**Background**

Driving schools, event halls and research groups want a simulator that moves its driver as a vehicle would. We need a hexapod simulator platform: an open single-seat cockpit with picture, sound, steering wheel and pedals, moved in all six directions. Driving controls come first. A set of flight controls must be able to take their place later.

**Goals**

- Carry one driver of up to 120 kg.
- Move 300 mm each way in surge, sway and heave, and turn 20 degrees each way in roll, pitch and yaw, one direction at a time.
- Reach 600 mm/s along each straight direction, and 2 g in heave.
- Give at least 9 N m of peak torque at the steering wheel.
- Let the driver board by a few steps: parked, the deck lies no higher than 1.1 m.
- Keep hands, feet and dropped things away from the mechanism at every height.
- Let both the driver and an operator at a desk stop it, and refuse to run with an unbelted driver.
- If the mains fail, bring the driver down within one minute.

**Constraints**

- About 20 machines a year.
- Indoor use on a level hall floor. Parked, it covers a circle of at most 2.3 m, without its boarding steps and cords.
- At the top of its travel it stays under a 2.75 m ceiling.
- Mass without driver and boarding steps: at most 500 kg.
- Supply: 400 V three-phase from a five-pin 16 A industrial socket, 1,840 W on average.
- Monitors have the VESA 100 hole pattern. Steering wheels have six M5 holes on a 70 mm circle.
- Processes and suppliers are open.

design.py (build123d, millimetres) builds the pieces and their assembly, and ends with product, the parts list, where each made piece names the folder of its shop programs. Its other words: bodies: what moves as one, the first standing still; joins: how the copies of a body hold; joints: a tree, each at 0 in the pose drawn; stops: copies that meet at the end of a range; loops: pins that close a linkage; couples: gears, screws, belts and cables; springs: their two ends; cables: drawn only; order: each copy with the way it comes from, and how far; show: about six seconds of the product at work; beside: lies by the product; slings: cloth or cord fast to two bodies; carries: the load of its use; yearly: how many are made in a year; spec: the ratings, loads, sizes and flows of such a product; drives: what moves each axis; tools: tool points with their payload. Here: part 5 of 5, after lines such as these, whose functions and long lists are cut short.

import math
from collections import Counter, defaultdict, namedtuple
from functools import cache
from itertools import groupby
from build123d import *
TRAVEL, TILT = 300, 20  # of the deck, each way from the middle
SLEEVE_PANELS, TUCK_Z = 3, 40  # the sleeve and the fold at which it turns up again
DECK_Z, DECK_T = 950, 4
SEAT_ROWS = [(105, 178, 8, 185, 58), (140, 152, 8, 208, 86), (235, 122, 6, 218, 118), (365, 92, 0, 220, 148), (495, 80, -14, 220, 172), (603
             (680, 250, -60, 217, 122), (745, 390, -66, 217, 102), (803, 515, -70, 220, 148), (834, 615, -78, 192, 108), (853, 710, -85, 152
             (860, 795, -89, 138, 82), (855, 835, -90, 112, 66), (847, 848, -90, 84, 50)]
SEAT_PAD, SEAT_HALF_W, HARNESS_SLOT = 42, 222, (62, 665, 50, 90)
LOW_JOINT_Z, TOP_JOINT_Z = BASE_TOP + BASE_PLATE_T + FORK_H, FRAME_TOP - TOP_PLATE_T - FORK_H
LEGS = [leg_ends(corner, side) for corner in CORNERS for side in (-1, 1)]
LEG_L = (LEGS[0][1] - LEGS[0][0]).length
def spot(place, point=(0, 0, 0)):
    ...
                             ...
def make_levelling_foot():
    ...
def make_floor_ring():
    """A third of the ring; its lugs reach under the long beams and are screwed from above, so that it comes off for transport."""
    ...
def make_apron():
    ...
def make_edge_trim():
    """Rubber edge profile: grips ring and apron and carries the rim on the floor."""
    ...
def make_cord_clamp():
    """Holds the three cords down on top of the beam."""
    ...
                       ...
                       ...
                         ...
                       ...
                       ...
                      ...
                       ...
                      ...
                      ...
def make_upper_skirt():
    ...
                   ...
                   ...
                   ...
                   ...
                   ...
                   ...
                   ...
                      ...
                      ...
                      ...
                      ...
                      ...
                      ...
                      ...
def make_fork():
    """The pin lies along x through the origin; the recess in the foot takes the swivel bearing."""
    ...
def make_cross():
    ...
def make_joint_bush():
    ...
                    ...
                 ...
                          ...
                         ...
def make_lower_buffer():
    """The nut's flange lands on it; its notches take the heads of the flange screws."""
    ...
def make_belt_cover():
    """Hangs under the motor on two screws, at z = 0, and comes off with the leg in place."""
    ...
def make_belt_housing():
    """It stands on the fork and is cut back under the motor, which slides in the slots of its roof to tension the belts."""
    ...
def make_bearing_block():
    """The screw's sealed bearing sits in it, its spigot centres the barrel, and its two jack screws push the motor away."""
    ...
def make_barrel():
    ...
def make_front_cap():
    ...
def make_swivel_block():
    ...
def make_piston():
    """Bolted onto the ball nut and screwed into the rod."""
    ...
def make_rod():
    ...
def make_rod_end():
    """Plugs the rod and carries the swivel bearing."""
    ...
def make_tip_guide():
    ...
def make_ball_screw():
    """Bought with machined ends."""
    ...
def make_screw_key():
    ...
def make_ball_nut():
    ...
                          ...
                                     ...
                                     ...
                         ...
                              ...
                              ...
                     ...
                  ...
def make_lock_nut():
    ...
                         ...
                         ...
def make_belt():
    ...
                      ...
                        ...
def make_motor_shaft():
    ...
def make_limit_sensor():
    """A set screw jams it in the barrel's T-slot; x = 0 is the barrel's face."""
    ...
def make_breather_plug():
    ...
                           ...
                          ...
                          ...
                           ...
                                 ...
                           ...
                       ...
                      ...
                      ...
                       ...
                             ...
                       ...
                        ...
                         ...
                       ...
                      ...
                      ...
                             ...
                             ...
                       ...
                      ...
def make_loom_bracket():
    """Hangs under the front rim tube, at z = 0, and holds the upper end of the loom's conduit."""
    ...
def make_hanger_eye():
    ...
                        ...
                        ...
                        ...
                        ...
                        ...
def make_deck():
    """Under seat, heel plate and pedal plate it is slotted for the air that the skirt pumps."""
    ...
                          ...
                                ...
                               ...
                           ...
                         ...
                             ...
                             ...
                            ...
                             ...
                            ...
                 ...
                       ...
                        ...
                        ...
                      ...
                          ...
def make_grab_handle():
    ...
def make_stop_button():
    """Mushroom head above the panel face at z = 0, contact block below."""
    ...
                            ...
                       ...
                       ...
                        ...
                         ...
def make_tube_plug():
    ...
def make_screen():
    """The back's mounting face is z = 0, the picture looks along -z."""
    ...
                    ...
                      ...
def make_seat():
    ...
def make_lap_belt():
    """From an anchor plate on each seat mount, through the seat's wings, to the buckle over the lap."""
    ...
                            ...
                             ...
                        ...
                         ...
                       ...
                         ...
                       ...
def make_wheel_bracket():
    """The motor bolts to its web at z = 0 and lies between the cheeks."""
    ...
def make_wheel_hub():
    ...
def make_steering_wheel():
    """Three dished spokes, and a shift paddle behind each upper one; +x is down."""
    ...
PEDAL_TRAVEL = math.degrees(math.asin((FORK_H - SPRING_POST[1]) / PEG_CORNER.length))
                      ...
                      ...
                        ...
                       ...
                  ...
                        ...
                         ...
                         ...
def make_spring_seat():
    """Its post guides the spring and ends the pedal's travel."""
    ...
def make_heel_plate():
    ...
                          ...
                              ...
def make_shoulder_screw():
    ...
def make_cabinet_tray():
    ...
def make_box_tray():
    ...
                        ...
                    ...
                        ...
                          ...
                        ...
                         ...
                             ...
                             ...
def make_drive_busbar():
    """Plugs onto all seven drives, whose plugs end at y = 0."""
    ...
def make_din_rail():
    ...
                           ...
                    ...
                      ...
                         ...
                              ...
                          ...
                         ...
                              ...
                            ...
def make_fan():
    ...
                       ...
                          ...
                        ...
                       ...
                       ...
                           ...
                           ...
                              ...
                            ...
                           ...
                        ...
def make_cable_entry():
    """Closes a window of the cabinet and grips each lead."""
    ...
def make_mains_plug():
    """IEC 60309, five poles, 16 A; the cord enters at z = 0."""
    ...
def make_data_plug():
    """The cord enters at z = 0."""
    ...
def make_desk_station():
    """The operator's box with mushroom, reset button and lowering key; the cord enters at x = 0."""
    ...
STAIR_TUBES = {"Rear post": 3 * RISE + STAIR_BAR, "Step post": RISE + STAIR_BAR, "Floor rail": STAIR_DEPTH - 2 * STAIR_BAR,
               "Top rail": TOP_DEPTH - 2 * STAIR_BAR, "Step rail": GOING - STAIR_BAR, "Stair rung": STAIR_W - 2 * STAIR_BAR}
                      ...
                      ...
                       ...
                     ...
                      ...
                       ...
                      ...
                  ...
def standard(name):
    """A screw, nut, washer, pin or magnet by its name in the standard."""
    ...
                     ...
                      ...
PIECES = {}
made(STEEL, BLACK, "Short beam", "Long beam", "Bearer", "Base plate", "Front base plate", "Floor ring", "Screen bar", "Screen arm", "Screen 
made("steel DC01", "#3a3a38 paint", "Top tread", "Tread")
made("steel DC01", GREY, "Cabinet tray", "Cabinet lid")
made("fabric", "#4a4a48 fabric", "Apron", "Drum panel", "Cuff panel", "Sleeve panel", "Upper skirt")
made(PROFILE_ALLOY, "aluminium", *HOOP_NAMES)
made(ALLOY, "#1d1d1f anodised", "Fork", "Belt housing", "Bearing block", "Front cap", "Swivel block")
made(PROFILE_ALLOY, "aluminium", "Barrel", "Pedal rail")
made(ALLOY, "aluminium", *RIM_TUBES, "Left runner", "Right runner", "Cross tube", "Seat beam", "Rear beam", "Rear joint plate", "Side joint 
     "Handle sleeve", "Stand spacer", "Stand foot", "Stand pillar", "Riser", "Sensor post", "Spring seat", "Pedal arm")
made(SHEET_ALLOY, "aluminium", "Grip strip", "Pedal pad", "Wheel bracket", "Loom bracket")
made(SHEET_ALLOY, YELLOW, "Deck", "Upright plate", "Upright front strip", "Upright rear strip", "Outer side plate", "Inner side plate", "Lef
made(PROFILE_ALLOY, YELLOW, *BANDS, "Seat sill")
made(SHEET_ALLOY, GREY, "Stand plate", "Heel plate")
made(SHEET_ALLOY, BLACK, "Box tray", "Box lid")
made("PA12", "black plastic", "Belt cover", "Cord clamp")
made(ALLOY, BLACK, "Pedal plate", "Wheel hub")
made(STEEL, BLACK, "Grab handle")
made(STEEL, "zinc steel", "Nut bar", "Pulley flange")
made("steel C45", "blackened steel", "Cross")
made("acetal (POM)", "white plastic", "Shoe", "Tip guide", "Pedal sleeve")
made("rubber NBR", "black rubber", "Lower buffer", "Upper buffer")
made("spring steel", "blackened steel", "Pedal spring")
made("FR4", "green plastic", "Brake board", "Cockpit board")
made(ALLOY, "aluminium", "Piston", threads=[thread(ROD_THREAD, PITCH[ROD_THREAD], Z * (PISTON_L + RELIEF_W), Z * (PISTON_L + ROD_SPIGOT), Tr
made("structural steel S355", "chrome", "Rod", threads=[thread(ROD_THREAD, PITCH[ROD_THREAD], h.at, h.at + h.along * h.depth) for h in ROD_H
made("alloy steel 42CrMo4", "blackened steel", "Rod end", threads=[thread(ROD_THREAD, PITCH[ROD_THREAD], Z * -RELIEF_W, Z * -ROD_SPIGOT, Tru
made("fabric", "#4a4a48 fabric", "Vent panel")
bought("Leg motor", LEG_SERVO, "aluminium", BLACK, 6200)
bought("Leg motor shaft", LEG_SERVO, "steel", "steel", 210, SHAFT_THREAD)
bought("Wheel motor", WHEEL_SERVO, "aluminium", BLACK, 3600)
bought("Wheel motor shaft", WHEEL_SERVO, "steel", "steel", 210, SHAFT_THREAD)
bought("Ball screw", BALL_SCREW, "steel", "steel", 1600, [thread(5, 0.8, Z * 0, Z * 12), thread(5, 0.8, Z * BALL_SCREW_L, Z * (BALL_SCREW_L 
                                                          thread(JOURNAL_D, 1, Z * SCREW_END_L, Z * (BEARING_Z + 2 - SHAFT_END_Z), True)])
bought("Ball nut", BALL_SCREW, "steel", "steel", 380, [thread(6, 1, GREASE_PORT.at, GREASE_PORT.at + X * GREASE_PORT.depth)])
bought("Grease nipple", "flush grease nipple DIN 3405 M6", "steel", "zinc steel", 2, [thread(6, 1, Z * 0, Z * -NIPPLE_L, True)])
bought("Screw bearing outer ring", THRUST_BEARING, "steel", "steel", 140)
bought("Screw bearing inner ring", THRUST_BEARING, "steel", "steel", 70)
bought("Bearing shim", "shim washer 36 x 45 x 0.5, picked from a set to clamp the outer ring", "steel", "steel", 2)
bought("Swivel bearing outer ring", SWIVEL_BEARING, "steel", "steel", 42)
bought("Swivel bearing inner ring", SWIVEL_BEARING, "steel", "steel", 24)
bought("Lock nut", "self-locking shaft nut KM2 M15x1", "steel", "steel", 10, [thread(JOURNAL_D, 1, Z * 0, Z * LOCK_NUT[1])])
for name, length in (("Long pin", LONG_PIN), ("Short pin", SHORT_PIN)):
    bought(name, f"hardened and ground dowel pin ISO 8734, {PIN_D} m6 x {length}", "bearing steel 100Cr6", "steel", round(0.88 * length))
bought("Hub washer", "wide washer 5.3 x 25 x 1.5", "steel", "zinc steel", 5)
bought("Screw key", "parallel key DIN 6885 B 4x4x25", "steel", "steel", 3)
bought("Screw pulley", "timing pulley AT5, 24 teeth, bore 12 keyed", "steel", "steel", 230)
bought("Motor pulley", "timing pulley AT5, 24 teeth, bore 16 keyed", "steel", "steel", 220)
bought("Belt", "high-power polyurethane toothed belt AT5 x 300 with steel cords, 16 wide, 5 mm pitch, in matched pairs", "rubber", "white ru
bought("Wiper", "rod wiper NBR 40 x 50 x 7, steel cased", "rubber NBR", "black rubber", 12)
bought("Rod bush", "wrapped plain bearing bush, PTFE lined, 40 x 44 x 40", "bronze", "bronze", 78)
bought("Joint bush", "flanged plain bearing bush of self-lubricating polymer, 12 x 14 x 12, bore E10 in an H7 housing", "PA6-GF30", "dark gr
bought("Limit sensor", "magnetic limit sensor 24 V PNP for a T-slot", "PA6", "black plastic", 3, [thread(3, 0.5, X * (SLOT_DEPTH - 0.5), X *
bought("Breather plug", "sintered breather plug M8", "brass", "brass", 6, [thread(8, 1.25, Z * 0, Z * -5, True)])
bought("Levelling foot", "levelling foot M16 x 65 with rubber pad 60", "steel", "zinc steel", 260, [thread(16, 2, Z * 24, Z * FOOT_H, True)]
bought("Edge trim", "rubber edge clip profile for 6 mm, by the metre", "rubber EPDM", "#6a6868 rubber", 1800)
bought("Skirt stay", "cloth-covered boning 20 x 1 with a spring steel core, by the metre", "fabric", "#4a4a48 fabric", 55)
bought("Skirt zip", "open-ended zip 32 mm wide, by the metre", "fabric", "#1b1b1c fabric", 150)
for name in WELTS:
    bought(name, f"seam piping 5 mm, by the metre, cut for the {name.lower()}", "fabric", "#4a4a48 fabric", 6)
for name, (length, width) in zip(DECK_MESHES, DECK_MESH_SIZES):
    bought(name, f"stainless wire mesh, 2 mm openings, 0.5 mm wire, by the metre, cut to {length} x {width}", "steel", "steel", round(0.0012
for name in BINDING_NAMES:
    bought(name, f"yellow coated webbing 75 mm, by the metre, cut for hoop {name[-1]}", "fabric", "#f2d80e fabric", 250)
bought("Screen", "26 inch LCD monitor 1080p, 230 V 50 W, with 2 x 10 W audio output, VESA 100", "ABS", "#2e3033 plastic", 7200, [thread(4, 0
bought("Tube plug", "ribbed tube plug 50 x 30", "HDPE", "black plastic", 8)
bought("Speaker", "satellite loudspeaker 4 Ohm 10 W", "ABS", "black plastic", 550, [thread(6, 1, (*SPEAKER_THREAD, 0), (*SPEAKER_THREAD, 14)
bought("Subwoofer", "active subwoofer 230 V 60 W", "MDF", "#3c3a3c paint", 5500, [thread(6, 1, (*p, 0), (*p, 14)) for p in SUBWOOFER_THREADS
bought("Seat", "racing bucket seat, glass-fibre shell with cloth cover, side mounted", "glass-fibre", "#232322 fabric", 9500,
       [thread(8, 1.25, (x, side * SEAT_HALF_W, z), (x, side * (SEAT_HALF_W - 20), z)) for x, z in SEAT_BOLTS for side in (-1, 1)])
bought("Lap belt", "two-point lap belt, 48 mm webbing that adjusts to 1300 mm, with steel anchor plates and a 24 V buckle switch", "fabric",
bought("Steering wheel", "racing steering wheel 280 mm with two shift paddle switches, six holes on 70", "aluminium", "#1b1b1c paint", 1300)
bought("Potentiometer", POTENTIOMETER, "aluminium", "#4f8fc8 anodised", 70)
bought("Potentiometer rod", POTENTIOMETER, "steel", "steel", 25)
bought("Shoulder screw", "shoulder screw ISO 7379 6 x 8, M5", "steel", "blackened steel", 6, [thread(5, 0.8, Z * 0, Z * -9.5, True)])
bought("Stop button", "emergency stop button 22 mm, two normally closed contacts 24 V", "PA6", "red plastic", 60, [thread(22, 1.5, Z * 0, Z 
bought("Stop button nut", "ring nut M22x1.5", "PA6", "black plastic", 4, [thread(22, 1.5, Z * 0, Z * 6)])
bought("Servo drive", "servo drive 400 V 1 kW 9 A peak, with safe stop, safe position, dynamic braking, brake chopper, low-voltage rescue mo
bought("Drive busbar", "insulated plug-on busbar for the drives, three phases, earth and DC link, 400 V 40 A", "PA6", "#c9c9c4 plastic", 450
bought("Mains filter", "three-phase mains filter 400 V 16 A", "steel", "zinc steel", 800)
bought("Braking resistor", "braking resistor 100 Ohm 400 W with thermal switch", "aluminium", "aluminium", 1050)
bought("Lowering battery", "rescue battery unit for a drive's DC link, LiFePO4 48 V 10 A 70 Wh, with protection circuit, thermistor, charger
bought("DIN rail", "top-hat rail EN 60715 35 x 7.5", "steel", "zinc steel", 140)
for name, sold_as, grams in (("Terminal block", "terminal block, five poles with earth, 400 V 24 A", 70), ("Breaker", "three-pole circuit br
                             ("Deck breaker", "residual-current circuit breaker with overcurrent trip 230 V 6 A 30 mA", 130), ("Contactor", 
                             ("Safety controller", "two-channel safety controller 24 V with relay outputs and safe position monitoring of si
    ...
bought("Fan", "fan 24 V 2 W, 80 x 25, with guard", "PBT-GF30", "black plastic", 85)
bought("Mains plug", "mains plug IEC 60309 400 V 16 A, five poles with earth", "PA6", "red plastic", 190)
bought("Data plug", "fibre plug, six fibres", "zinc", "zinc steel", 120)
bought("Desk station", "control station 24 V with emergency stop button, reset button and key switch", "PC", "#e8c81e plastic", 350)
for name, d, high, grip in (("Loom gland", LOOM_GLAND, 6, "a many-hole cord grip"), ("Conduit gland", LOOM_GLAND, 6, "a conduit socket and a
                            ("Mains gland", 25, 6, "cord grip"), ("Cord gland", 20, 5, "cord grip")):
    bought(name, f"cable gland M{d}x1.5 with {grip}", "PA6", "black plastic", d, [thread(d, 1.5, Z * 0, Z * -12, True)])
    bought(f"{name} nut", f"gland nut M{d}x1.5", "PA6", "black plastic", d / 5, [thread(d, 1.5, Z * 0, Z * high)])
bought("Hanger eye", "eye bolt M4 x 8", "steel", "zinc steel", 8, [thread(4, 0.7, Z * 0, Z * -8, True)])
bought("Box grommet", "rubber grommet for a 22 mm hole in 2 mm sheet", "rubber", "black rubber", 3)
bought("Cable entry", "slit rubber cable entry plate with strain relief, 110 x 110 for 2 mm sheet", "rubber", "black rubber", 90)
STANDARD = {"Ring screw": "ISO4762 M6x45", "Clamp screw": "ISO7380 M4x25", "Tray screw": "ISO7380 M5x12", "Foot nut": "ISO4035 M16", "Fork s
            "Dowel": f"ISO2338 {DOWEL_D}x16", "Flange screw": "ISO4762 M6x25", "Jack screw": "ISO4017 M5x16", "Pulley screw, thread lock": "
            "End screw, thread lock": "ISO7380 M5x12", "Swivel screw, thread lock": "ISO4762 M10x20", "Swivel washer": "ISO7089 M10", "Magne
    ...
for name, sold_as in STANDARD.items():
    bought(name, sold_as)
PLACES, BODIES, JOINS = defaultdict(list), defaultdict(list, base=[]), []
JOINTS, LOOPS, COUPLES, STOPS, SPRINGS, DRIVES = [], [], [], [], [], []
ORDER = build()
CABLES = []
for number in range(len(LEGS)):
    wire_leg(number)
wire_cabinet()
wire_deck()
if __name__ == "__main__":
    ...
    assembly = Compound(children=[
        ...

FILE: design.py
        *[place * piece for piece in [make_front_base_plate()] for place in PLACES["Front base plate"]],  # Front base plate
        *[place * piece for piece in [make_floor_ring()] for place in PLACES["Floor ring"]],  # Floor ring
        *[place * piece for piece in [standard(STANDARD["Ring screw"])] for place in PLACES["Ring screw"]],  # Ring screw
        *[place * piece for piece in [make_levelling_foot()] for place in PLACES["Levelling foot"]],  # Levelling foot
        *[place * piece for piece in [standard(STANDARD["Foot nut"])] for place in PLACES["Foot nut"]],  # Foot nut
        *[place * piece for piece in [standard(STANDARD["Earth washer"])] for place in PLACES["Earth washer"]],  # Earth washer
        *[place * piece for piece in [standard(STANDARD["Cabinet screw"])] for place in PLACES["Cabinet screw"]],  # Cabinet screw
        *[place * piece for piece in [standard(STANDARD["Dowel"])] for place in PLACES["Dowel"]],  # Dowel
        *[place * piece for piece in [make_fork()] for place in PLACES["Fork"]],  # Fork
        *[place * piece for piece in [make_joint_bush()] for place in PLACES["Joint bush"]],  # Joint bush
        *[place * piece for piece in [standard(STANDARD["Short fork screw"])] for place in PLACES["Short fork screw"]],  # Short fork screw
        *[place * piece for piece in [make_cabinet_tray()] for place in PLACES["Cabinet tray"]],  # Cabinet tray
        *[place * piece for piece in [standard(STANDARD["Clinch nut"])] for place in PLACES["Clinch nut"]],  # Clinch nut
        *[place * piece for piece in [standard(STANDARD["Board standoff"])] for place in PLACES["Board standoff"]],  # Board standoff
        *[place * piece for piece in [make_mains_gland()] for place in PLACES["Mains gland"]],  # Mains gland
        *[place * piece for piece in [make_mains_gland_nut()] for place in PLACES["Mains gland nut"]],  # Mains gland nut
        *[place * piece for piece in [make_conduit_gland()] for place in PLACES["Conduit gland"]],  # Conduit gland
        *[place * piece for piece in [make_conduit_gland_nut()] for place in PLACES["Conduit gland nut"]],  # Conduit gland nut
        *[place * piece for piece in [make_cord_gland()] for place in PLACES["Cord gland"]],  # Cord gland
        *[place * piece for piece in [make_cord_gland_nut()] for place in PLACES["Cord gland nut"]],  # Cord gland nut
        *[place * piece for piece in [make_cable_entry()] for place in PLACES["Cable entry"]],  # Cable entry
        *[place * piece for piece in [make_fan()] for place in PLACES["Fan"]],  # Fan
        *[place * piece for piece in [standard(STANDARD["Fan screw"])] for place in PLACES["Fan screw"]],  # Fan screw
        *[place * piece for piece in [make_mains_filter()] for place in PLACES["Mains filter"]],  # Mains filter
        *[place * piece for piece in [make_braking_resistor()] for place in PLACES["Braking resistor"]],  # Braking resistor
        *[place * piece for piece in [standard(STANDARD["Tray screw"])] for place in PLACES["Tray screw"]],  # Tray screw
        *[place * piece for piece in [make_servo_drive()] for place in PLACES["Servo drive"]],  # Servo drive
        *[place * piece for piece in [make_drive_busbar()] for place in PLACES["Drive busbar"]],  # Drive busbar
        *[place * piece for piece in [make_din_rail()] for place in PLACES["DIN rail"]],  # DIN rail
        *[place * piece for piece in [make_deck_breaker()] for place in PLACES["Deck breaker"]],  # Deck breaker
        *[place * piece for piece in [make_breaker()] for place in PLACES["Breaker"]],  # Breaker
        *[place * piece for piece in [make_terminal_block()] for place in PLACES["Terminal block"]],  # Terminal block
        *[place * piece for piece in [make_contactor()] for place in PLACES["Contactor"]],  # Contactor
        *[place * piece for piece in [make_safety_controller()] for place in PLACES["Safety controller"]],  # Safety controller
        *[place * piece for piece in [make_power_supply()] for place in PLACES["Power supply"]],  # Power supply
        *[place * piece for piece in [make_backup_supply()] for place in PLACES["Backup supply"]],  # Backup supply
        *[place * piece for piece in [make_motion_controller()] for place in PLACES["Motion controller"]],  # Motion controller
        *[place * piece for piece in [make_signal_extender()] for place in PLACES["Signal extender"]],  # Signal extender
        *[place * piece for piece in [make_brake_board()] for place in PLACES["Brake board"]],  # Brake board
        *[place * piece for piece in [standard(STANDARD["Board screw"])] for place in PLACES["Board screw"]],  # Board screw
        *[place * piece for piece in [make_cabinet_lid()] for place in PLACES["Cabinet lid"]],  # Cabinet lid
        *[place * piece for piece in [make_lowering_battery()] for place in PLACES["Lowering battery"]],  # Lowering battery
        *[place * piece for piece in [make_cord_clamp()] for place in PLACES["Cord clamp"]],  # Cord clamp
        *[place * piece for piece in [standard(STANDARD["Clamp screw"])] for place in PLACES["Clamp screw"]],  # Clamp screw
        *[place * piece for piece in [make_mains_plug()] for place in PLACES["Mains plug"]],  # Mains plug
        *[place * piece for piece in [make_desk_station()] for place in PLACES["Desk station"]],  # Desk station
        *[place * piece for piece in [make_data_plug()] for place in PLACES["Data plug"]],  # Data plug
        *[place * piece for piece in [make_ball_screw()] for place in PLACES["Ball screw"]],  # Ball screw
        *[place * piece for piece in [make_ball_nut()] for place in PLACES["Ball nut"]],  # Ball nut
        *[place * piece for piece in [make_grease_nipple()] for place in PLACES["Grease nipple"]],  # Grease nipple
        *[place * piece for piece in [make_piston()] for place in PLACES["Piston"]],  # Piston
        *[place * piece for piece in [standard(STANDARD["Flange screw"])] for place in PLACES["Flange screw"]],  # Flange screw
        *[place * piece for piece in [make_tip_guide()] for place in PLACES["Tip guide"]],  # Tip guide
        *[place * piece for piece in [standard(STANDARD["End screw, thread lock"])] for place in PLACES["End screw, thread lock"]],  # End screw, thread lock
        *[place * piece for piece in [make_shoe()] for place in PLACES["Shoe"]],  # Shoe
        *[place * piece for piece in [standard(STANDARD["Magnet"])] for place in PLACES["Magnet"]],  # Magnet
        *[place * piece for piece in [make_rod()] for place in PLACES["Rod"]],  # Rod
        *[place * piece for piece in [make_upper_buffer()] for place in PLACES["Upper buffer"]],  # Upper buffer
        *[place * piece for piece in [make_bearing_block()] for place in PLACES["Bearing block"]],  # Bearing block
        *[place * piece for piece in [standard(STANDARD["Jack screw"])] for place in PLACES["Jack screw"]],  # Jack screw
        *[place * piece for piece in [make_lower_buffer()] for place in PLACES["Lower buffer"]],  # Lower buffer
        *[place * piece for piece in [make_screw_bearing_outer_ring()] for place in PLACES["Screw bearing outer ring"]],  # Screw bearing outer ring
        *[place * piece for piece in [make_screw_bearing_inner_ring()] for place in PLACES["Screw bearing inner ring"]],  # Screw bearing inner ring
        *[place * piece for piece in [make_lock_nut()] for place in PLACES["Lock nut"]],  # Lock nut
        *[place * piece for piece in [make_screw_key()] for place in PLACES["Screw key"]],  # Screw key
        *[place * piece for piece in [make_barrel()] for place in PLACES["Barrel"]],  # Barrel
        *[place * piece for piece in [make_limit_sensor()] for place in PLACES["Limit sensor"]],  # Limit sensor
        *[place * piece for piece in [standard(STANDARD["Sensor screw"])] for place in PLACES["Sensor screw"]],  # Sensor screw
        *[place * piece for piece in [make_breather_plug()] for place in PLACES["Breather plug"]],  # Breather plug
        *[place * piece for piece in [make_front_cap()] for place in PLACES["Front cap"]],  # Front cap
        *[place * piece for piece in [make_rod_bush()] for place in PLACES["Rod bush"]],  # Rod bush
        *[place * piece for piece in [make_wiper()] for place in PLACES["Wiper"]],  # Wiper
        *[place * piece for piece in [standard(STANDARD["Cap screw"])] for place in PLACES["Cap screw"]],  # Cap screw
        *[place * piece for piece in [make_rod_end()] for place in PLACES["Rod end"]],  # Rod end
        *[place * piece for piece in [make_swivel_block()] for place in PLACES["Swivel block"]],  # Swivel block
        *[place * piece for piece in [make_swivel_outer_ring()] for place in PLACES["Swivel bearing outer ring"]],  # Swivel bearing outer ring
        *[place * piece for piece in [make_swivel_inner_ring()] for place in PLACES["Swivel bearing inner ring"]],  # Swivel bearing inner ring
        *[place * piece for piece in [standard(STANDARD["Swivel washer"])] for place in PLACES["Swivel washer"]],  # Swivel washer
        *[place * piece for piece in [standard(STANDARD["Swivel screw, thread lock"])] for place in PLACES["Swivel screw, thread lock"]],  # Swivel screw, thread lock
        *[place * piece for piece in [standard(STANDARD["Fork screw"])] for place in PLACES["Fork screw"]],  # Fork screw
        *[place * piece for piece in [make_bearing_shim()] for place in PLACES["Bearing shim"]],  # Bearing shim
        *[place * piece for piece in [make_belt_housing()] for place in PLACES["Belt housing"]],  # Belt housing
        *[place * piece for piece in [make_leg_motor()] for place in PLACES["Leg motor"]],  # Leg motor
        *[place * piece for piece in [make_motor_shaft()] for place in PLACES["Leg motor shaft"]],  # Leg motor shaft
        *[place * piece for piece in [make_nut_bar()] for place in PLACES["Nut bar"]],  # Nut bar
        *[place * piece for piece in [make_screw_pulley()] for place in PLACES["Screw pulley"]],  # Screw pulley
        *[place * piece for piece in [make_motor_pulley()] for place in PLACES["Motor pulley"]],  # Motor pulley
        *[place * piece for piece in [make_belt()] for place in PLACES["Belt"]],  # Belt
        *[place * piece for piece in [make_pulley_flange()] for place in PLACES["Pulley flange"]],  # Pulley flange
        *[place * piece for piece in [standard(STANDARD["Pulley screw, thread lock"])] for place in PLACES["Pulley screw, thread lock"]],  # Pulley screw, thread lock
        *[place * piece for piece in [standard(STANDARD["Tie screw"])] for place in PLACES["Tie screw"]],  # Tie screw
        *[place * piece for piece in [make_belt_cover()] for place in PLACES["Belt cover"]],  # Belt cover
        *[place * piece for piece in [standard(STANDARD["Panel screw"])] for place in PLACES["Panel screw"]],  # Panel screw
        *[place * piece for piece in [make_cross()] for place in PLACES["Cross"]],  # Cross
        *[place * piece for piece in [make_long_pin()] for place in PLACES["Long pin"]],  # Long pin
        *[place * piece for piece in [make_short_pin()] for place in PLACES["Short pin"]],  # Short pin
        *[place * piece for piece in [make_sleeve_panel()] for place in PLACES["Sleeve panel"]],  # Sleeve panel
        *[place * piece for piece in [make_vent_panel()] for place in PLACES["Vent panel"]],  # Vent panel
        *[place * piece for piece in [make_cuff_panel()] for place in PLACES["Cuff panel"]],  # Cuff panel
        *[place * piece for piece in [make_drum_panel()] for place in PLACES["Drum panel"]],  # Drum panel
        *[place * piece for piece in [make_skirt_stay()] for place in PLACES["Skirt stay"]],  # Skirt stay
        *[place * piece for piece in [make_skirt_zip()] for place in PLACES["Skirt zip"]],  # Skirt zip
        *[place * piece for piece in [make_upper_skirt()] for place in PLACES["Upper skirt"]],  # Upper skirt
        *[place * piece for piece in [make_front_welt()] for place in PLACES["Front welt"]],  # Front welt
        *[place * piece for piece in [make_side_welt()] for place in PLACES["Side welt"]],  # Side welt
        *[place * piece for piece in [make_rear_welt()] for place in PLACES["Rear welt"]],  # Rear welt
        *[place * piece for piece in [make_binding_a()] for place in PLACES["Binding A"]],  # Binding A
        *[place * piece for piece in [make_hoop_a()] for place in PLACES["Hoop A"]],  # Hoop A
        *[place * piece for piece in [make_binding_b()] for place in PLACES["Binding B"]],  # Binding B
        *[place * piece for piece in [make_hoop_b()] for place in PLACES["Hoop B"]],  # Hoop B
        *[place * piece for piece in [make_binding_c()] for place in PLACES["Binding C"]],  # Binding C
        *[place * piece for piece in [make_hoop_c()] for place in PLACES["Hoop C"]],  # Hoop C
        *[place * piece for piece in [make_binding_d()] for place in PLACES["Binding D"]],  # Binding D
        *[place * piece for piece in [make_hoop_d()] for place in PLACES["Hoop D"]],  # Hoop D
        *[place * piece for piece in [make_binding_e()] for place in PLACES["Binding E"]],  # Binding E
        *[place * piece for piece in [make_hoop_e()] for place in PLACES["Hoop E"]],  # Hoop E
        *[place * piece for piece in [make_binding_f()] for place in PLACES["Binding F"]],  # Binding F
        *[place * piece for piece in [make_hoop_f()] for place in PLACES["Hoop F"]],  # Hoop F
        *[place * piece for piece in [make_binding_g()] for place in PLACES["Binding G"]],  # Binding G
        *[place * piece for piece in [make_hoop_g()] for place in PLACES["Hoop G"]],  # Hoop G
        *[place * piece for piece in [make_apron()] for place in PLACES["Apron"]],  # Apron
        *[place * piece for piece in [make_edge_trim()] for place in PLACES["Edge trim"]],  # Edge trim
        *[place * piece for piece in [make_short_rim_tube()] for place in PLACES["Short rim tube"]],  # Short rim tube
        *[place * piece for piece in [make_left_rim_tube()] for place in PLACES["Left rim tube"]],  # Left rim tube
        *[place * piece for piece in [make_rear_rim_tube()] for place in PLACES["Rear rim tube"]],  # Rear rim tube
        *[place * piece for piece in [make_right_rim_tube()] for place in PLACES["Right rim tube"]],  # Right rim tube
        *[place * piece for piece in [make_right_short_rim_tube()] for place in PLACES["Right short rim tube"]],  # Right short rim tube
        *[place * piece for piece in [make_front_rim_tube()] for place in PLACES["Front rim tube"]],  # Front rim tube
        *[place * piece for piece in [make_rear_beam()] for place in PLACES["Rear beam"]],  # Rear beam
        *[place * piece for piece in [make_left_runner()] for place in PLACES["Left runner"]],  # Left runner
        *[place * piece for piece in [make_right_runner()] for place in PLACES["Right runner"]],  # Right runner
        *[place * piece for piece in [make_cross_tube()] for place in PLACES["Cross tube"]],  # Cross tube
        *[place * piece for piece in [make_seat_beam()] for place in PLACES["Seat beam"]],  # Seat beam
        *[place * piece for piece in [make_rear_joint_plate()] for place in PLACES["Rear joint plate"]],  # Rear joint plate
        *[place * piece for piece in [make_side_joint_plate()] for place in PLACES["Side joint plate"]],  # Side joint plate
        *[place * piece for piece in [make_deck()] for place in PLACES["Deck"]],  # Deck
        *[place * piece for piece in [make_grip_strip()] for place in PLACES["Grip strip"]],  # Grip strip
        *[place * piece for piece in [make_deck_mesh_a()] for place in PLACES["Deck mesh A"]],  # Deck mesh A
        *[place * piece for piece in [make_deck_mesh_b()] for place in PLACES["Deck mesh B"]],  # Deck mesh B
        *[place * piece for piece in [make_deck_mesh_c()] for place in PLACES["Deck mesh C"]],  # Deck mesh C
        *[place * piece for piece in [make_deck_mesh_d()] for place in PLACES["Deck mesh D"]],  # Deck mesh D
        *[place * piece for piece in [make_deck_mesh_e()] for place in PLACES["Deck mesh E"]],  # Deck mesh E
        *[place * piece for piece in [make_loom_gland()] for place in PLACES["Loom gland"]],  # Loom gland
        *[place * piece for piece in [make_loom_gland_nut()] for place in PLACES["Loom gland nut"]],  # Loom gland nut
        *[place * piece for piece in [make_rear_gland()] for place in PLACES["Rear gland"]],  # Rear gland
        *[place * piece for piece in [make_rear_gland_nut()] for place in PLACES["Rear gland nut"]],  # Rear gland nut
        *[place * piece for piece in [make_loom_bracket()] for place in PLACES["Loom bracket"]],  # Loom bracket
        *[place * piece for piece in [make_hanger_eye()] for place in PLACES["Hanger eye"]],  # Hanger eye
        *[place * piece for piece in [make_seat_sill()] for place in PLACES["Seat sill"]],  # Seat sill
        *[place * piece for piece in [make_left_seat_mount()] for place in PLACES["Left seat mount"]],  # Left seat mount
        *[place * piece for piece in [make_right_seat_mount()] for place in PLACES["Right seat mount"]],  # Right seat mount
        *[place * piece for piece in [standard(STANDARD["Frame screw"])] for place in PLACES["Frame screw"]],  # Frame screw
        *[place * piece for piece in [standard(STANDARD["Bolt nut"])] for place in PLACES["Bolt nut"]],  # Bolt nut
        *[place * piece for piece in [make_subwoofer()] for place in PLACES["Subwoofer"]],  # Subwoofer
        *[place * piece for piece in [standard(STANDARD["Plate screw"])] for place in PLACES["Plate screw"]],  # Plate screw
        *[place * piece for piece in [make_seat()] for place in PLACES["Seat"]],  # Seat
        *[place * piece for piece in [standard(STANDARD["Foot screw"])] for place in PLACES["Foot screw"]],  # Foot screw
        *[place * piece for piece in [make_lap_belt()] for place in PLACES["Lap belt"]],  # Lap belt
        *[place * piece for piece in [make_hood_spacer()] for place in PLACES["Hood spacer"]],  # Hood spacer
        *[place * piece for piece in [make_inner_side_plate()] for place in PLACES["Inner side plate"]],  # Inner side plate
        *[place * piece for piece in [make_side_spacer()] for place in PLACES["Side spacer"]],  # Side spacer
        *[place * piece for piece in [make_side_foot()] for place in PLACES["Side foot"]],  # Side foot
        *[place * piece for piece in [make_left_side_strip()] for place in PLACES["Left side strip"]],  # Left side strip
        *[place * piece for piece in [make_side_rear_strip()] for place in PLACES["Side rear strip"]],  # Side rear strip
        *[place * piece for piece in [make_handle_sleeve()] for place in PLACES["Handle sleeve"]],  # Handle sleeve
        *[place * piece for piece in [make_outer_side_plate()] for place in PLACES["Outer side plate"]],  # Outer side plate
        *[place * piece for piece in [make_grab_handle()] for place in PLACES["Grab handle"]],  # Grab handle
        *[place * piece for piece in [standard(STANDARD["Handle screw"])] for place in PLACES["Handle screw"]],  # Handle screw
        *[place * piece for piece in [make_right_side_strip()] for place in PLACES["Right side strip"]],  # Right side strip
        *[place * piece for piece in [make_stop_button()] for place in PLACES["Stop button"]],  # Stop button
        *[place * piece for piece in [make_stop_button_nut()] for place in PLACES["Stop button nut"]],  # Stop button nut
        *[place * piece for piece in [make_hood()] for place in PLACES["Hood"]],  # Hood
        *[place * piece for piece in [make_back_panel()] for place in PLACES["Back panel"]],  # Back panel
        *[place * piece for piece in [make_upright_plate()] for place in PLACES["Upright plate"]],  # Upright plate
        *[place * piece for piece in [make_upright_spacer()] for place in PLACES["Upright spacer"]],  # Upright spacer
        *[place * piece for piece in [make_upright_foot()] for place in PLACES["Upright foot"]],  # Upright foot
        *[place * piece for piece in [make_upright_front_strip()] for place in PLACES["Upright front strip"]],  # Upright front strip
        *[place * piece for piece in [make_upright_rear_strip()] for place in PLACES["Upright rear strip"]],  # Upright rear strip
        *[place * piece for piece in [make_riser()] for place in PLACES["Riser"]],  # Riser
        *[place * piece for piece in [make_pedal_rail()] for place in PLACES["Pedal rail"]],  # Pedal rail
        *[place * piece for piece in [standard(STANDARD["Rail screw"])] for place in PLACES["Rail screw"]],  # Rail screw
        *[place * piece for piece in [make_heel_plate()] for place in PLACES["Heel plate"]],  # Heel plate
        *[place * piece for piece in [make_pedal_plate()] for place in PLACES["Pedal plate"]],  # Pedal plate
        *[place * piece for piece in [make_stand_foot()] for place in PLACES["Stand foot"]],  # Stand foot
        *[place * piece for piece in [make_stand_spacer()] for place in PLACES["Stand spacer"]],  # Stand spacer
        *[place * piece for piece in [make_stand_plate()] for place in PLACES["Stand plate"]],  # Stand plate
        *[place * piece for piece in [make_wheel_bracket()] for place in PLACES["Wheel bracket"]],  # Wheel bracket
        *[place * piece for piece in [make_wheel_motor()] for place in PLACES["Wheel motor"]],  # Wheel motor
        *[place * piece for piece in [make_motor_shaft()] for place in PLACES["Wheel motor shaft"]],  # Wheel motor shaft
        *[place * piece for piece in [standard(STANDARD["Motor nut"])] for place in PLACES["Motor nut"]],  # Motor nut
        *[place * piece for piece in [make_wheel_hub()] for place in PLACES["Wheel hub"]],  # Wheel hub
        *[place * piece for piece in [make_hub_washer()] for place in PLACES["Hub washer"]],  # Hub washer
        *[place * piece for piece in [standard(STANDARD["Hub screw"])] for place in PLACES["Hub screw"]],  # Hub screw
        *[place * piece for piece in [make_steering_wheel()] for place in PLACES["Steering wheel"]],  # Steering wheel
        *[place * piece for piece in [standard(STANDARD["Wheel screw"])] for place in PLACES["Wheel screw"]],  # Wheel screw
        *[place * piece for piece in [standard(STANDARD["Short plate screw"])] for place in PLACES["Short plate screw"]],  # Short plate screw
        *[place * piece for piece in [make_stand_pillar()] for place in PLACES["Stand pillar"]],  # Stand pillar
        *[place * piece for piece in [make_box_tray()] for place in PLACES["Box tray"]],  # Box tray
        *[place * piece for piece in [make_box_grommet()] for place in PLACES["Box grommet"]],  # Box grommet
        *[place * piece for piece in [make_cockpit_board()] for place in PLACES["Cockpit board"]],  # Cockpit board
        *[place * piece for piece in [make_box_lid()] for place in PLACES["Box lid"]],  # Box lid
        *[place * piece for piece in [make_spring_seat()] for place in PLACES["Spring seat"]],  # Spring seat
        *[place * piece for piece in [make_sensor_post()] for place in PLACES["Sensor post"]],  # Sensor post
        *[place * piece for piece in [make_pedal_spring()] for place in PLACES["Pedal spring"]],  # Pedal spring
        *[place * piece for piece in [make_pedal_arm()] for place in PLACES["Pedal arm"]],  # Pedal arm
        *[place * piece for piece in [make_pedal_sleeve()] for place in PLACES["Pedal sleeve"]],  # Pedal sleeve
        *[place * piece for piece in [make_pedal_pad()] for place in PLACES["Pedal pad"]],  # Pedal pad
        *[place * piece for piece in [make_potentiometer()] for place in PLACES["Potentiometer"]],  # Potentiometer
        *[place * piece for piece in [make_potentiometer_rod()] for place in PLACES["Potentiometer rod"]],  # Potentiometer rod
        *[place * piece for piece in [make_shoulder_screw()] for place in PLACES["Shoulder screw"]],  # Shoulder screw
        *[place * piece for piece in [make_screen_bar()] for place in PLACES["Screen bar"]],  # Screen bar
        *[place * piece for piece in [make_screen_arm()] for place in PLACES["Screen arm"]],  # Screen arm
        *[place * piece for piece in [make_screen_plate()] for place in PLACES["Screen plate"]],  # Screen plate
        *[place * piece for piece in [make_screen_post()] for place in PLACES["Screen post"]],  # Screen post
        *[place * piece for piece in [make_tube_plug()] for place in PLACES["Tube plug"]],  # Tube plug

        *[place * piece for piece in [make_speaker()] for place in PLACES["Speaker"]],  # Speaker
        *[place * piece for piece in [make_screen()] for place in PLACES["Screen"]],  # Screen
        *[place * piece for piece in [make_short_band()] for place in PLACES["Short band"]],  # Short band
        *[place * piece for piece in [make_left_band()] for place in PLACES["Left band"]],  # Left band
        *[place * piece for piece in [make_rear_band()] for place in PLACES["Rear band"]],  # Rear band
        *[place * piece for piece in [make_right_band()] for place in PLACES["Right band"]],  # Right band
        *[place * piece for piece in [make_right_short_band()] for place in PLACES["Right short band"]],  # Right short band
        *[place * piece for piece in [make_front_band()] for place in PLACES["Front band"]],  # Front band
        *[place * piece for piece in [make_rear_post()] for place in PLACES["Rear post"]],  # Rear post
        *[place * piece for piece in [make_floor_rail()] for place in PLACES["Floor rail"]],  # Floor rail
        *[place * piece for piece in [make_step_post()] for place in PLACES["Step post"]],  # Step post
        *[place * piece for piece in [make_top_rail()] for place in PLACES["Top rail"]],  # Top rail
        *[place * piece for piece in [make_step_rail()] for place in PLACES["Step rail"]],  # Step rail
        *[place * piece for piece in [make_stair_rung()] for place in PLACES["Stair rung"]],  # Stair rung
        *[place * piece for piece in [make_top_tread()] for place in PLACES["Top tread"]],  # Top tread
        *[place * piece for piece in [make_tread()] for place in PLACES["Tread"]],  # Tread
    ])


def pose(surge=0, sway=0, heave=TRAVEL, roll=0, pitch=0, yaw=0):
    """How far each rod stands out from parked, for a pose of the deck."""
    moved = Pos(surge, sway, TOP_JOINT_Z + heave) * Rot(roll, pitch, yaw) * Pos(0, 0, -TOP_JOINT_Z)
    return {f"leg {k}": round((spot(moved, top) - low).length - LEG_L, 1) for k, (low, top) in enumerate(LEGS, 1)}


PEDAL_DOWN = round(PEDAL_TRAVEL - 1)
product = {
    "name": "Hexapod driving and flight simulator",
    "yearly": 20,
    "pieces": PIECES,
    "bodies": dict(BODIES),
    "joins": JOINS,  # screws in metal threads are set with medium thread lock, all but the earth screws
    # The deck goes 300 mm or 20 degrees each way from the middle, and parks at the bottom; the steering's range is the controller's alone.
    # Shift, tilt and yaw, each as a share of its travel, add as squares to at most 1.  The safety controller works that sum from the six safety-rated
    # encoders, apart from the motion controller, and stops all legs at 1.1; they stand by 1.3.  Up to 1.6 no fork, leg or frame meets another and the brakes hold.
    # A leg has its whole range only together with the others: the mixes of lengths at which the linkage folds lie past 2, and only that watch keeps it out of them
    # The hinges of the universal joints and the swivels have no stops: their ranges are what the deck asks, with some room
    "joints": JOINTS,
    "loops": LOOPS,
    "couples": COUPLES,
    "stops": STOPS,
    "springs": SPRINGS,
    # The stair stands free and is drawn back before a run, as the skirt sways into its place
    "beside": [f"{name}-{k + 1}" for name in (*STAIR_TUBES, "Top tread", "Tread") for k in range(len(PLACES[name]))],
    "slings": [[f"Sleeve panel-{k + 1}", "base", "deck"] for k in range(SLEEVE_PANELS)],
    # With a 120 kg driver the rear legs hold 0.8 kN at rest, 1.4 kN at the worst end of the travel and 2.3 kN in 2 g of heave; a brake holds 2.8 kN.
    # The two belts of a leg bear 1070 N at full speed, against 785 N at the motor's peak; one alone holds 850 N at a stand, against 470 N at which the brake slips.
    # A stop is a ramp of 0.4 g, on the DC link's charge if the mains fail, and only then do the brakes close; the feet would lift at 0.57 g with the deck at the end of its travel.
    "drives": DRIVES,
    "tools": [{"on": "Seat-1", "at": [SEAT_ROWS[4][0], 0, DECK_Z + SEAT_ROWS[4][1] + SEAT_PAD], "payload_kg": 120}],
    "carries": [{"on": ["Seat-1"], "newtons": 1200}, {"on": ["Top tread-1"], "newtons": 1200}],
    # Rails:
    #   400 V three-phase, 2.8 A mean, 12 A in a full heave and 25 A for the moment in which all legs give their peak: plug, cord and single cores of 2.5 mm2, terminal block, 16 A breaker,
    #     filter, two contactors in series, then the busbar on the seven servo drives, which share its DC link.
    #     The last drive's chopper switches the braking resistor onto that link; if the resistor's thermal switch opens, the safety controller stops the drives and drops the contactors.
    #   48 V 10 A from the lowering battery, through its fuse, relay and blocking diode onto the DC link.  The safety controller works the relay, and gives the charger 24 V while the brakes are closed.
    #   24 V 10 A from the power supply: the fan, and through the backup supply the safety controller, motion controller, signal extender, the drives' logic and, by way of the safety controller,
    #     the brake board (six coils of 0.75 A, each clamped at 28 V so that it closes fast).
    #   230 V 2 A, one phase and the neutral through the deck breaker (6 A, 30 mA) and the loom, in tough rubber cords: the subwoofer and three screens, of which the middle one feeds both speakers.
    #   5 V 0.5 A from the signal extender: the cockpit board, which talks to it over RS-422.  The host reaches the motion controller by the extender's Ethernet line.
    #   Earth of 2.5 mm2, from the terminal block: the busbar, and a screw of its own on the cabinet, its lid, the base and, through the loom, the moving frame; each motor has it in its power cable.
    # The mains plug is the disconnecting device.
    # Each line is a sheathed cable with all its cores, but for the cabinet's mains cores, the earth wires and the fan's two leads; crimped ends and cable ties are left out
    # Each leg motor: power and brake cable (1.5 mm2, 9 A peak) and encoder cable to its own drive; both limit sensors to that drive's inputs; the brake coil by way of the brake board.
    # A leg's leads are cable for continuous flexing; from motor to cabinet they are 740 mm long or more (890 at the rear), which leaves 7.5 diameters of bend over the deck's travel.
    # Wheel motor: power and encoder cables through the loom to the seventh drive.  Pedal potentiometers and shift paddles: the cockpit board.
    # The stop button at the seat, the lap belt's buckle switch and the desk station, on a cord of its own, lie in both channels of the safety controller, which stops the drives and drops contactors and brakes.
    # Without mains, the desk station's key switches the lowering battery on: the drives centre the deck and park it at 20 mm/s, under the safety controller's watch, with logic and brakes on the backup supply.
    # A brake lifts only while its drive holds the leg, as the deck would slide off to one side on free legs.
    "cables": CABLES,
    "order": ORDER,
    "show": [{"move": pose(), "seconds": 1},
             {"move": {**pose(surge=-110, pitch=14), "throttle pedal": PEDAL_DOWN}, "seconds": 1},
             {"move": {**pose(surge=110, pitch=-14), "throttle pedal": 0, "brake pedal": PEDAL_DOWN}, "seconds": 1.2},
             {"move": {**pose(sway=-130, roll=14), "brake pedal": 0, "steering": 140}, "seconds": 1},
             {"move": {**pose(sway=130, roll=-14), "steering": -140}, "seconds": 1.2},
             {"move": {**pose(yaw=TILT), "steering": 60}, "seconds": 0.8},
             {"move": {**pose(heave=2 * TRAVEL), "steering": 0}, "seconds": 0.9},
             {"move": pose(heave=0), "seconds": 1.4}],
    "spec": {"grams": 450000,
             "volts": 400, "watts": 1840,
             "mates": [["Screen plate-1", "VESA 100"], ["Wheel hub-1", "PCD 70"]]},
}
